**Kick-off memo: dry lithium-ion pouch cell for electrolyte laboratories**

Laboratories that develop electrolytes need a complete pouch cell that arrives without electrolyte. They fill it with their own mix and compare results between batches. We plan 20,000 cells a year. This is a mid-priced consumable: cost matters, but sameness from cell to cell matters more.

**How it is used**
- The user dries the cell under vacuum at 80 °C, adds 5 g of carbonate-based electrolyte (about 1.2 g/ml) in a glovebox, and seals it.
- The first charge makes gas. The user must be able to remove it and leave a flat, sealed body, with only a vacuum sealer whose bars are 5 mm wide.

**Electrical targets**
- At least 1.3 Ah, at about 3.7 V on average, cycled between 3.0 and 4.3 V with an electrode pair in common commercial use.
- 1.5 A continuous, both ways. No current-carrying metal above 2.5 A/mm².
- The outside of the cell stays insulated from both terminals. The tester provides the fuse and the voltage limits.

**What it must fit**
- Tester clips: two flat tabs, 8 mm wide and 0.1 mm thick, on one edge, 23 mm between centres, with at least 15 mm bare. A 10 N tug on a tab must not reach the electrodes.
- Test holder: the cell slides in through a 5 mm slot, so no point of it may be thicker. Flat plates, 62 x 46 mm, then press it with 160 N. All of the electrode area must lie under them.
- Storage tray: 145 x 110 mm for each cell, tabs included.

**Storage**
The cells wait dry for months before use. Room moisture must stay out until the user opens them.

Processes and suppliers are open.

## Design

## What the holder and the tester fix

The 62 x 46 mm plates limit the electrode area and the 5 mm slot limits the height. Capacity has to come from what fits between them. The other load cases are:

- **Clamping:** 160 N over a 42 x 53 mm cathode is 160 / 2,226 = 0.072 MPa. This is small, but it must be even, because uneven pressure gives uneven results.
- **Current:** an 8 x 0.1 mm tab carries 1.5 / 0.8 = 1.9 A/mm².
- **Tug:** 10 N on a tab is 10 / 0.8 = 12.5 MPa in the metal. The pouch's seal has to take it, not the foils.

For the electrode pair I take NCM523 against graphite. Iron phosphate averages well below 3.7 V. A high-nickel oxide is more sensitive to moisture, which is a poor trait in a cell that waits dry for months.

## Laying out the cell

| Choice | Taken | Alternative and why it loses |
|---|---|---|
| Electrode pack | flat stacked sheets | A flat winding 4 mm thick has half-round ends of about 2 mm radius. Some 4 mm of its 44 mm width would not be pressed evenly. |
| Pouch | one sheet, folded | Two sheets need a fourth seal, at least 5 mm wide, and add a leak path. |
| Room for the stack | one cup, flat back | Two half-depth cups draw more easily, but must line up after folding, and the back is no longer flat. |
| Gas | a second cup beside the body, cut off later | Flat film alone, lying 0.1 mm apart, holds under 0.5 ml before it bulges. The cup holds about 1.75 ml. |

## How many sheets

The cathode coat is 0.07 mm a side and gives 3.4 mAh/cm². Each coated face is 4.2 x 5.3 = 22.3 cm².

- Nine cathodes: 18 x 22.3 x 3.4 = 1.36 Ah, only 5 % above the target.
- Ten cathodes: 1.51 Ah.
- Eleven cathodes add 0.38 mm and make the cell 5.1 mm at its thickest point, too thick for the slot.

So there are ten cathodes and eleven anodes, with an anode on both outsides so that every cathode face has a partner.

The graphite coat is 0.09 mm a side at 1.4 g/cm³, or 12.6 mg/cm². At about 320 mAh per gram of coat it holds 4.0 mAh/cm², some 1.2 times the cathode. This spare capacity keeps lithium from plating out. So does the overhang: anodes are 44 x 55 mm, 1 mm beyond the cathode on every edge.

## Keeping the poles apart

One strip of porous HDPE, 0.015 mm thick, zigzags between the sheets. Loose separators would mean 22 more sheets to place. The strip is 57 mm wide, 1 mm past the anode at each open end. Its folds on one side go round the narrower cathodes and leave the anode edges bare there, so the strip ends with a full turn round the stack. Its pores close near 130 °C, well above the 80 °C drying.

One tape, 57 mm wide, holds that last turn. A narrow tape on each end would add 2 x 0.05 = 0.1 mm there, or 2.5 % of the stack, and flat plates would press mostly on the ends.

## Ears that cannot be pulled

Every sheet has a bare ear 10 mm wide. An inner anode carries 1.5 / 10 = 0.15 A through 10 x 0.008 = 0.08 mm², which is 1.9 A/mm². A cathode ear, 0.012 mm thick, carries 1.25 A/mm².

The stack can slide about 0.4 mm toward the fold before its corners meet the cup. Straight ears would take that as a pull on the foil. I gather them at about mid-height of the stack and then bring them down at 72° to the tab. Each ear is then more than 0.8 mm longer than the straight line to its weld.

The ears lap the tab by 5 mm. Tape covers the weld from the collar to 1 mm past the tab's inner end, because the pouch's metal layer is only 0.04 mm of lining away.

Between that tape and the stack the ears are bare, toward the back and toward the cup's end wall. On each side a strip of 0.025 mm polyimide, 11 mm wide, shields the lining from them. It laps the weld tape by 3 mm and stops just short of the stack, so that it adds nothing to the pressed height.

## Tabs through the seal

The positive tab is aluminium, since copper would dissolve at that potential. The negative tab is nickel, since aluminium would alloy with lithium.

Each passes the seal in a PP collar 8 mm long, of which 5 mm lie in the seal. The tug is shared by 2 x 8 x 5 = 80 mm² of bonded tab face, or 0.13 MPa. The collar's sides thin out at 10°, so the film can follow without leaving a channel. It stands 1 mm out of the pouch, which keeps the tab off the cut edge of the metal layer.

## The pouch

The laminate is 0.113 mm thick. Its metal is soft 8021-O: half-hard 1050 foil stretches only a few per cent and could tear in a cup this deep. The main cup is 47 x 61 mm inside at its foot and 4.1 mm deep, with 5° walls and 3 mm corners. The gas cup is 19 x 43.5 x 2.4 mm with 30° walls.

Between the two cups lie 7.8 mm of flat film, enough for the user's 5 mm bar. To the left of the gas cup, 36 mm of unsealed film gives room to cut the cell open, fill it and seal it again. The permanent seals are 5 mm wide on the tab edge and 9 mm on the right. The left one, 5 mm, is temporary.

## Materials and processes at 20,000 cells a year

| Piece | Material | Process | What it asks of the shape |
|---|---|---|---|
| Pouch | soft aluminium 8021-O, nylon outside | blanked, cold drawn, folded, heat sealed | shallow cups, sloped walls, round corners |
| Lining | PP, 0.04 mm | comes on the same coil | none of its own |
| 11 anodes | copper, graphite coat | coil coated, calendered, laser cut, ear formed | ear in the coil's bare margin, 1 mm corners |
| 10 cathodes | aluminium 1050-H14, NCM523 coat | as the anodes | as the anodes |
| Separator | HDPE | folded from a slit reel | one width, plain folds |
| Stack tape | insulation winding, polyester film | two turns | 57 mm reel |
| 2 weld tapes | insulation winding, polyimide film | two turns | 8 mm reel |
| 4 ear strips | insulation winding, polyimide film | cut and creased | 11 mm reel, plain bends |

Laser cutting suits 420,000 thin sheets a year because no cutting edge wears and raises burrs that could pierce the separator.

**Bought:** the pouch film coil, the tapes, and the aluminium and nickel tab leads with their sealant already fused on.

## Order of assembly

1. Clean the sheets and dry them under vacuum.
2. Lay anodes and cathodes in turn, folding the separator over each. Wrap its tail round the stack.
3. Wind one tape round the stack, over its whole length.
4. Weld each bundle of ears to its tab ultrasonically. Press the weld flat and check it for burrs, then tape it and stick an ear strip on each side.
5. Set the stack in the cup and fold the back over it.
6. Seal the tab edge, then the right edge.
7. Test for shorts, dry again and close the left edge.

## Check against the brief

| Target | Verdict |
|---|---|
| 1.3 Ah | met by calculation: 1.51 Ah |
| 3.7 V average, 3.0 to 4.3 V | suits the pair; cycling to be tested |
| 2.5 A/mm² at 1.5 A | met: 1.9 in the tabs and in the worst ear; whether the electrodes take 1.5 A both ways, 3.4 mA/cm² on charge, without lithium plating is to be tested |
| Outside insulated | nylon outside, lining, tapes, ear strips and collars inside; to be tested on every cell |
| Clips | met: 8 x 0.1 mm at 23 mm, 18.5 mm bare beyond the collar |
| 10 N tug | low stresses; seal to be tested |
| 5 mm slot | met dry: 4.42 mm at the body, 4.76 mm overall with the bulges by the welds; that leaves 0.24 mm for swelling, 12 % of the 11 x 0.18 = 1.98 mm of graphite coat, and graphite grows by about a tenth on charging, so the charged thickness has to be worked out before release, then tested |
| Electrodes under the plates | sizes fit: anodes 44 x 55 mm under 62 x 46 mm; the 1 mm to spare on each long side must cover the stack's play in the cup and the cell's place in the holder, which is still to be asked of the buyer |
| Even pressure at 160 N | the tape adds the same 2 x 0.05 = 0.1 mm over all 57 mm, so the ends stand no higher than the middle; evenness is to be tested, and so is soaking with electrolyte, which can enter only at the stack's two open ends |
| 5 g (4.2 ml) of electrolyte | about 4.7 ml free outside the pores, an estimate; to be tested |
| Gas removal with 5 mm bars | strip met: 7.8 mm flat; the first charge's gas volume has yet to be set against the cup's 1.75 ml; degassing to be tested |
| Tray 145 x 110 mm | met: 129 x 97.5 mm |
| Drying at 80 °C, months of dry storage | to be tested |
| Sameness from cell to cell | not shown: tolerances for coat weight and capacity have to be set, then checked across batches |
| Mid price | not costed |

**Weak spots**
- The back bulges 0.34 mm at each taped weld, and the bulge starts at the stack's end. Plates centred on the stack stop 0.5 mm short of the tape, but press on about 2.5 mm of this limp film and the foil ears behind it. Longer or badly placed plates would lift the tab edge. The load on the ears has to be worked out before release, and the buyer has to be asked whether the holder has a stop that places the cell within 0.5 mm along its tabs. Only the ear strips part the bare foil from the lining there.
- The cell has no fuse or vent and relies on the tester. A tester can't let out gas: as in most pouch cells, it would burst a seal, so the instructions must call for a ventilated test chamber.
- The lining is thin. A burr at a weld has only the tape and 0.04 mm of PP to get through before it reaches the metal layer. So each weld is pressed flat and checked for burrs before taping, which adds a station.

design.py (build123d, millimetres) builds the pieces and their assembly, and ends with product, the parts list, where each made piece names the folder of its shop programs. Its other words: joins: how the copies of a body hold; flexible: thin and springy; order: each copy with the way it comes from, and how far; set: formed after fitting; in_place: wound, tied or threaded where it sits; carries: the load of its use; yearly: how many are made in a year; spec: the ratings, loads, sizes and flows of such a product.

FILE: design.py
"""Dry lithium-ion pouch cell, NCM523 against graphite: 1.5 Ah, stacked, with a gas pocket."""
from collections import namedtuple
from math import radians, sin, tan

from build123d import *


BODY_X, BODY_Y = 93, 31.5  # middle of the main cup and of the stack

# Leads: stock cell tab 8 x 0.1 with its sealant collar, for the tester's clips
TAB_W, TAB_T, TAB_L = 8, 0.1, 33.5
TAB_PITCH, TAB_FREE = 23, 19.5
COLLAR_W, COLLAR_FREE = 12, 1
COLLAR_L, COLLAR_T = 8, 0.28  # two films of 11 x 0.1 on the tab, which the hot bars thin and spread
WING = 10  # angle at which a collar thins out to each side

# Electrodes: foil with a calendered coat on each face. 20 cathode faces at 3.4 mAh/cm2 give 1.51 Ah.
# Like any coat, the active layers are a step of their piece and aren't drawn: they fill the room between foil and separator.
Electrode = namedtuple("Electrode", "count width length foil coat ear_x")
OVERHANG = 1  # of anode over cathode all round, and of separator over anode at its open ends
CATHODE = Electrode(10, 42, 53, 0.012, 0.07, -TAB_PITCH / 2)
ANODE = Electrode(CATHODE.count + 1, CATHODE.width + 2 * OVERHANG, CATHODE.length + 2 * OVERHANG, 0.008, 0.09, TAB_PITCH / 2)
POLES = (CATHODE, ANODE)
SHEET_R, EAR_W, EAR_BEND_R = 1, 10, 0.06
EAR_FLAT, EAR_FAN, EAR_FALL = 0.4, 0.8, 72  # run past the separator, run to gather the ears, angle down to the tab
EAR_CREST = 1.95  # height above the stack's underside at which the ears meet
WELD_L = 5  # lap of the ears on the tab
SEPARATOR_W, SEPARATOR_T = ANODE.length + 2 * OVERHANG, 0.015
WRAP, FOLD_R = 0.04, 0.03  # room for the separator's outer turn, and the corners of its folds
FOLD_PLAY = 0.1  # from a sheet to its fold, and from there to the outer turn
TAIL = 40  # of the separator, across the top of the stack
TAPE_T, TAPE_R = 0.05, 0.03  # two turns of 0.025 tape, and its inside corners
TAPE_W = SEPARATOR_W  # stack tape, over the whole length, so that the clamp presses evenly
COVER_L = 8  # weld tape, from the collar to beyond the tab's end
STRIP_T, STRIP_W, STRIP_LAP = 0.025, 11, 3  # ear strips, between bare ears and lining, and their lap on the weld tape
STRIP_PLAY, STRIP_RISE = 0.05, 78  # from a strip to the stack and the lining, and the front one's slope between ears and cup
PITCH = sum(kind.foil + 2 * kind.coat + SEPARATOR_T for kind in POLES)
WELD_T = TAB_T + max(kind.count * kind.foil for kind in POLES)
STACK_W = ANODE.width + 4 * FOLD_PLAY
STACK_H = CATHODE.count * PITCH + ANODE.foil + 2 * (ANODE.coat + SEPARATOR_T + WRAP)

# Pouch: one sheet of laminate, folded along y = 0; its lining is fused along the other three edges
POUCH_W, POUCH_L = 129, 78
FILL_SEAL = 5  # temporary: the user cuts it off to fill the cell
TOP_SEAL, SIDE_SEAL = 5, 9
FILM, LINING = 0.113, 0.04  # the whole laminate, and its PP ply
SQUEEZE = 0.01  # of each lining under the hot bars, over the collars too
GAP, RAMP = 0.1, 20  # the unsealed films lie loosely together, a passage for electrolyte and gas
FOOT_R = 0.8
Cup = namedtuple("Cup", "x y width length depth draft corner_r edge_r")  # inside, at the foot
MAIN_CUP = Cup(BODY_X, BODY_Y, 47, 61, STACK_H + 2 * TAPE_T, 5, 3, 1)
GAS_CUP = Cup(51, 29, 19, 43.5, 2.4, 30, 2.2, 0.6)

# Places
BULGE = (COLLAR_T - TAB_T) / 2 + WELD_T + TAPE_T + STRIP_T  # the limp back gives way to each taped weld and its ear strip
SEAL_Z = FILM + BULGE
FRONT_Z = SEAL_Z + GAP / 2
STACK_Z = SEAL_Z - GAP / 2 + TAPE_T
STACK_END = BODY_Y + SEPARATOR_W / 2
TAB_Z = SEAL_Z - COLLAR_T / 2
TAB_Y = POUCH_L + TAB_FREE - TAB_L
EAR_END = TAB_Y + WELD_L - BODY_Y  # from the middle of its sheet
COLLAR_Y = POUCH_L + COLLAR_FREE - COLLAR_L


def sheet_z(kind, level):
    """The middle of an electrode; both outer sheets are anodes."""
    return STACK_Z + STACK_H / 2 + (level - (kind.count - 1) / 2) * PITCH


def with_cups(base, skin):
    """Both cups on the flat top of base, at a depth of skin into the laminate from its inside."""
    with BuildPart() as form:
        add(base)
        for cup in (MAIN_CUP, GAS_CUP):
            grow = skin * tan(radians(45 - cup.draft / 2))
            with BuildSketch(Plane.XY.offset(FRONT_Z + skin)), Locations((cup.x, cup.y)):
                RectangleRounded(cup.width + 2 * grow, cup.length + 2 * grow, cup.corner_r + grow)
            extrude(amount=cup.depth, taper=cup.draft)
            fillet(form.edges(Select.LAST).group_by(Axis.Z)[-1], cup.edge_r + skin)
        flange = next(face for face in form.faces() if face.inner_wires())
        fillet(flange.inner_wires().edges(), FOOT_R - skin)
    return form.part


def collar_form(skin):
    """A collar's outside, grown by skin: flat on top, thinning to nothing at its wings."""
    with BuildPart() as form:
        with BuildSketch(Plane.XZ), Locations((0, -(COLLAR_T + skin) / 2)):
            Trapezoid(COLLAR_W + 2 * skin / sin(radians(WING)), COLLAR_T + skin, WING, rotation=180)
        extrude(amount=-COLLAR_L)
    return form.part


def envelope(skin):
    """The shut pouch as a solid: its room for skin 0, its outside for skin FILM."""
    grow, run = skin / sin(radians(RAMP)), BULGE / tan(radians(RAMP))
    head, sealed = POUCH_L - TOP_SEAL, max(skin - SQUEEZE, 0)
    relief = collar_form(sealed)
    with BuildPart() as body:
        # Unsealed front and back, which close in toward the seals
        with BuildSketch(Plane.XY.offset(SEAL_Z)), Locations((FILL_SEAL - grow, -1)):
            Rectangle(POUCH_W - FILL_SEAL - SIDE_SEAL + 2 * grow, head + grow + 1, align=Align.MIN)
        extrude(amount=GAP / 2 + skin, taper=90 - RAMP, both=True)
        # The back over each weld and collar
        with BuildSketch(Plane.XY.offset(SEAL_Z)), Locations([(BODY_X + kind.ear_x, (STACK_END + head) / 2) for kind in POLES]):
            Rectangle(COLLAR_W + 2 * (run + grow), head - STACK_END + 2 * grow)
        extrude(amount=-BULGE - skin, taper=90 - RAMP)
        with Locations([(BODY_X + kind.ear_x, COLLAR_Y, SEAL_Z) for kind in POLES]):
            add(relief)
        # Seals
        if sealed:
            with Locations((POUCH_W / 2, POUCH_L / 2, SEAL_Z)):
                Box(POUCH_W, POUCH_L, 2 * sealed)
        # Fold, and the trimmed top edge
        with BuildSketch(Plane.YZ):
            with Locations(((head + FILM - skin) / 2, SEAL_Z)):
                SlotOverall(head - FILM + skin, GAP + 2 * skin)
            with Locations((POUCH_L, SEAL_Z)):
                Rectangle(POUCH_L / 2, STACK_H, align=(Align.MAX, Align.CENTER))
        extrude(amount=POUCH_W, mode=Mode.INTERSECT)
    return with_cups(body.part, skin)


def make_ply(inner, outer):
    """One ply of the laminate, between two depths from its inside."""
    outside, inside = envelope(outer), envelope(inner)
    with BuildPart() as ply:
        add(outside)
        add(inside, mode=Mode.SUBTRACT)
    return ply.part


def make_pouch():
    return make_ply(LINING, FILM)


def make_pouch_lining():
    return make_ply(0, LINING)


def sheet_side(kind, level):
    """The corners (y, z) of a foil's middle line: flat until clear of the separator, gathered in a bow that gives slack, then down under the tab."""
    lift = (level + 0.5 - kind.count) * kind.foil
    clear = SEPARATOR_W / 2 + EAR_FLAT
    y = clear + EAR_FAN + lift * tan(radians(EAR_FALL / 2))
    crest, foot = (z + lift - sheet_z(kind, level) for z in (STACK_Z + EAR_CREST, TAB_Z - TAB_T / 2))
    return [(-kind.length / 2, 0), (clear, 0), (y, crest), (y + (crest - foot) / tan(radians(EAR_FALL)), foot), (EAR_END, foot)]


def sheet_outline(kind, end):
    """The corners (x, y) of a sheet whose ear reaches to y = end."""
    x, y = kind.width / 2, kind.length / 2
    left, right = kind.ear_x - EAR_W / 2, kind.ear_x + EAR_W / 2
    return [(-x, -y), (x, -y), (x, y), (right, y), (right, end), (left, end), (left, y), (-x, y)]


def make_electrode(kind, level):
    """The foil of a sheet. Only the bare ear differs from level to level."""
    with BuildPart() as foil:
        with BuildLine(Plane.YZ):
            FilletPolyline(sheet_side(kind, level), radius=EAR_BEND_R)
        with BuildSketch(Plane.XZ.offset(kind.length / 2)):
            Rectangle(STACK_W, kind.foil)
        sweep()
        with BuildSketch() as plan:
            Polygon(*sheet_outline(kind, EAR_END), align=None)
            fillet(plan.vertices(), SHEET_R)
        extrude(amount=2 * STACK_H, both=True, mode=Mode.INTERSECT)
    return foil.part


def separator_path():
    """The corners (x, z) of the strip's middle line: a fold close round each sheet, then once round the stack."""
    side, z = (STACK_W - SEPARATOR_T) / 2, WRAP + SEPARATOR_T / 2
    corners = [(-ANODE.width / 2, z)]
    for kind in [ANODE, CATHODE] * CATHODE.count + [ANODE]:
        x = (kind.width / 2 + FOLD_PLAY) * (1 if kind is ANODE else -1)
        corners += [(x, z), (x, z + kind.foil + 2 * kind.coat + SEPARATOR_T)]
        z = corners[-1][1]
    return corners + [(-side, z), (-side, SEPARATOR_T / 2), (side, SEPARATOR_T / 2), (side, z + WRAP), (side - TAIL, z + WRAP)]


def make_separator():
    corners = separator_path()
    with BuildPart() as separator:
        with BuildLine(Plane.XZ):
            FilletPolyline(corners, radius=FOLD_R)
        with BuildSketch(Plane.YZ.offset(corners[0][0])), Locations((0, corners[0][1])):
            Rectangle(SEPARATOR_W, SEPARATOR_T)
        sweep()
    return separator.part


def wound_tape(width, height, length):
    """Tape wound about y, round a core of width x height."""
    with BuildPart() as tape:
        with BuildSketch(Plane.XZ):
            RectangleRounded(width + 2 * TAPE_T, height + 2 * TAPE_T, TAPE_R + TAPE_T)
            RectangleRounded(width, height, TAPE_R, mode=Mode.SUBTRACT)
        extrude(amount=length / 2, both=True)
    return tape.part


def make_stack_tape():
    return wound_tape(STACK_W, STACK_H, TAPE_W)


def make_weld_tape():
    return wound_tape(EAR_W + 2 * TAPE_R, WELD_T, COVER_L)


def ear_strip(low, high, bend, slope):
    """A strip that lies flat on the weld tape, slopes up from y = bend, and ends flat, just short of the stack."""
    start, end = COLLAR_Y - COVER_L + STRIP_LAP, STACK_END + STRIP_PLAY
    crest = bend - (high - low) / tan(radians(slope))
    miter = STRIP_T * tan(radians(slope / 2))
    under = [(end, high), (crest, high), (bend, low), (start, low)]
    over = [(start, low + STRIP_T), (bend + miter, low + STRIP_T), (crest + miter, high + STRIP_T), (end, high + STRIP_T)]
    with BuildPart() as strip:
        with BuildSketch(Plane.YZ):
            Polygon(*under, *over, align=None)
        extrude(amount=STRIP_W / 2, both=True)
    return strip.part


def make_front_ear_strip():
    """Between the ears and the cup's end wall."""
    return ear_strip(TAB_Z + TAB_T / 2 + TAPE_T, STACK_Z + STACK_H - TAPE_T, BODY_Y + MAIN_CUP.length / 2 - STRIP_PLAY, STRIP_RISE)


def make_back_ear_strip():
    """Between the ears and the bulge of the back."""
    return ear_strip(FILM, SEAL_Z - STRIP_T, STACK_END + BULGE / tan(radians(RAMP)) + STRIP_PLAY, RAMP)


def make_tab():
    with BuildPart() as tab:
        Box(TAB_W, TAB_L, TAB_T)
    return tab.part


def make_sealant():
    """A lead's collar, as the top seal leaves it."""
    form = collar_form(0)
    with BuildPart() as collar:
        add(form)
        with Locations((0, COLLAR_L / 2, -COLLAR_T / 2)):
            Box(TAB_W, COLLAR_L, TAB_T, mode=Mode.SUBTRACT)
    return collar.part


def stacked(kind, level):
    return Location((BODY_X, BODY_Y, sheet_z(kind, level))) * make_electrode(kind, level)


if __name__ == "__main__":
    tab, sealant, stack_tape, weld_tape = make_tab(), make_sealant(), make_stack_tape(), make_weld_tape()
    front_ear_strip, back_ear_strip = make_front_ear_strip(), make_back_ear_strip()
    assembly = Compound(children=[
        Location((0, 0, 0)) * make_pouch(),  # Pouch-1
        Location((0, 0, 0)) * make_pouch_lining(),  # Pouch lining-1
        Location((BODY_X, BODY_Y, STACK_Z)) * make_separator(),  # Separator-1
        stacked(ANODE, 0),  # Anode 1-1
        stacked(ANODE, 1),  # Anode 2-1
        stacked(ANODE, 2),  # Anode 3-1
        stacked(ANODE, 3),  # Anode 4-1
        stacked(ANODE, 4),  # Anode 5-1
        stacked(ANODE, 5),  # Anode 6-1
        stacked(ANODE, 6),  # Anode 7-1
        stacked(ANODE, 7),  # Anode 8-1
        stacked(ANODE, 8),  # Anode 9-1
        stacked(ANODE, 9),  # Anode 10-1
        stacked(ANODE, 10),  # Anode 11-1
        stacked(CATHODE, 0),  # Cathode 1-1
        stacked(CATHODE, 1),  # Cathode 2-1
        stacked(CATHODE, 2),  # Cathode 3-1
        stacked(CATHODE, 3),  # Cathode 4-1
        stacked(CATHODE, 4),  # Cathode 5-1
        stacked(CATHODE, 5),  # Cathode 6-1
        stacked(CATHODE, 6),  # Cathode 7-1
        stacked(CATHODE, 7),  # Cathode 8-1
        stacked(CATHODE, 8),  # Cathode 9-1
        stacked(CATHODE, 9),  # Cathode 10-1
        Location((BODY_X + CATHODE.ear_x, TAB_Y + TAB_L / 2, TAB_Z)) * tab,  # Positive tab-1
        Location((BODY_X + ANODE.ear_x, TAB_Y + TAB_L / 2, TAB_Z)) * tab,  # Negative tab-1
        Location((BODY_X + CATHODE.ear_x, COLLAR_Y, SEAL_Z)) * sealant,  # Positive sealant-1
        Location((BODY_X + ANODE.ear_x, COLLAR_Y, SEAL_Z)) * sealant,  # Negative sealant-1
        Location((BODY_X, BODY_Y, STACK_Z + STACK_H / 2)) * stack_tape,  # Stack tape-1
        *[Location((BODY_X + kind.ear_x, COLLAR_Y - COVER_L / 2, TAB_Z + (TAB_T - WELD_T) / 2)) * weld_tape for kind in POLES],  # Weld tape
        *[Location((BODY_X + kind.ear_x, 0, 0)) * front_ear_strip for kind in POLES],  # Front ear strip
        *[Location((BODY_X + kind.ear_x, 0, 0)) * back_ear_strip for kind in POLES],  # Back ear strip
    ])

ANODES = [f"Anode {n + 1}-1" for n in range(ANODE.count)]
CATHODES = [f"Cathode {n + 1}-1" for n in range(CATHODE.count)]
SHEETS = [sheet for pair in zip(ANODES, CATHODES) for sheet in pair] + ANODES[-1:]
LEADS = [("Positive", CATHODES, 1), ("Negative", ANODES, 2)]  # with the number of their tape
ABOVE = {"from": [0, 0, 1], "travel": 6}
BELOW = {"from": [0, 0, -1], "travel": 6}
LEAD = "cell tab lead, {} 8 x 0.1, deburred and passivated, with three-layer PP sealant"

product = {
    "name": "Dry lithium-ion pouch cell",
    "yearly": 20000,
    "pieces": {
        "Pouch": {"folder": "pouch", "material": "aluminium 8021-O", "finish": "#bcbcc8 aluminium", "set": True},
        # The lining comes on that coil, and is cut, drawn and folded with it
        "Pouch lining": {"bought": "heat-seal ply of the 0.113 nylon/aluminium/PP pouch film coil", "material": "PP", "finish": "#bcbcc8 plastic", "grams": 0.72, "flexible": True},
        "Separator": {"folder": "separator", "material": "HDPE", "finish": "white plastic", "flexible": True},
        # Foil that the maker coats with graphite or NCM523, dries and calenders; each ear is cut from the coil's bare margin
        **{f"Anode {n + 1}": {"folder": f"anode_{n + 1}", "material": "copper", "finish": "graphite"} for n in range(ANODE.count)},
        **{f"Cathode {n + 1}": {"folder": f"cathode_{n + 1}", "material": "aluminium 1050-H14", "finish": "#26262a ceramic"} for n in range(CATHODE.count)},
        "Positive tab": {"bought": LEAD.format("aluminium"), "material": "aluminium 1050-H14", "finish": "aluminium", "grams": 0.07},
        "Positive sealant": {"bought": LEAD.format("aluminium"), "material": "PP", "finish": "black plastic", "grams": 0.015},
        "Negative tab": {"bought": LEAD.format("nickel"), "material": "nickel alloy 200", "finish": "#8a8587 nickel", "grams": 0.24},
        "Negative sealant": {"bought": LEAD.format("nickel"), "material": "PP", "finish": "black plastic", "grams": 0.015},
        "Stack tape": {"folder": "stack_tape", "material": "insulation winding", "finish": "green plastic", "flexible": True},
        "Weld tape": {"folder": "weld_tape", "material": "insulation winding", "finish": "#c8821e plastic", "flexible": True},
        "Front ear strip": {"folder": "front_ear_strip", "material": "insulation winding", "finish": "#c8821e plastic", "flexible": True},
        "Back ear strip": {"folder": "back_ear_strip", "material": "insulation winding", "finish": "#c8821e plastic", "flexible": True},
    },
    "joins": [
        ["Pouch lining-1", "Pouch-1", "glue"],  # the laminate's own bond, which comes with the coil
        # One ultrasonic weld a pole goes through all its ears and its tab; the lower ears are listed with their neighbour, the upper with the tab
        *[[ear, ears[n + 1] if n < len(ears) // 2 else f"{pole} tab-1", "weld"] for pole, ears, _ in LEADS for n, ear in enumerate(ears)],
        # Heat seals of the collars to the pouch's lining, PP to PP. The three edge seals join the lining to itself, and are drawn fused
        *[[f"{pole} sealant-1", "Pouch lining-1", "weld"] for pole, *_ in LEADS],
        # Pressure-sensitive tapes, wound tight; each one's second turn also sticks to its first
        *[[f"Weld tape-{n}", f"{pole} tab-1", "glue"] for pole, _, n in LEADS],
        ["Stack tape-1", "Separator-1", "glue"],
        # The ear strips stick to the weld tapes by their lap
        *[[f"{side} ear strip-{n}", f"Weld tape-{n}", "glue"] for side in ("Front", "Back") for n in (1, 2)],
    ],
    "order": [
        # The sheets come cleaned and vacuum dried, with their ears formed; a cell line gathers the ears after stacking
        *[{"put": [sheet], **ABOVE} for sheet in SHEETS],
        {"put": ["Separator-1"], "in_place": "wound"},  # folded over each sheet as it is laid, not after the last
        {"put": ["Stack tape-1"], "in_place": "wound"},
        *[step for pole, _, n in LEADS for step in (
            {"put": [f"{pole} tab-1", f"{pole} sealant-1"], **ABOVE},
            {"put": [f"Weld tape-{n}"], "in_place": "wound"},
            {"put": [f"Front ear strip-{n}"], **ABOVE},
            {"put": [f"Back ear strip-{n}"], **BELOW},
        )],
        # Both plies come as one open sheet; the back is then folded under and sealed
        *[{"put": [ply], **ABOVE} for ply in ("Pouch lining-1", "Pouch-1")],
    ],
    "carries": [{"on": ["Pouch-1"], "newtons": 160}],  # the test clamp's 70 kPa, which lays the cup's limp top on the stack
    "spec": {
        "size": [POUCH_W, POUCH_L + TAB_FREE, 4.8], "grams": 25,  # 17 g of it are the active coats
        "volts": 3.7, "amps": 1.5, "ka": 0.1, "watts_lost": 0.1, "cooling": "AN",  # once filled; fuse and protection are the tester's
        # No standard sets these faces: stock tab strip, and the body's outline between the clamp plates
        "mates": [["Positive tab-1", "cell tab 8x0.1"], ["Negative tab-1", "cell tab 8x0.1"], ["Pouch-1", "clamp face 62x46"]],
    },
}
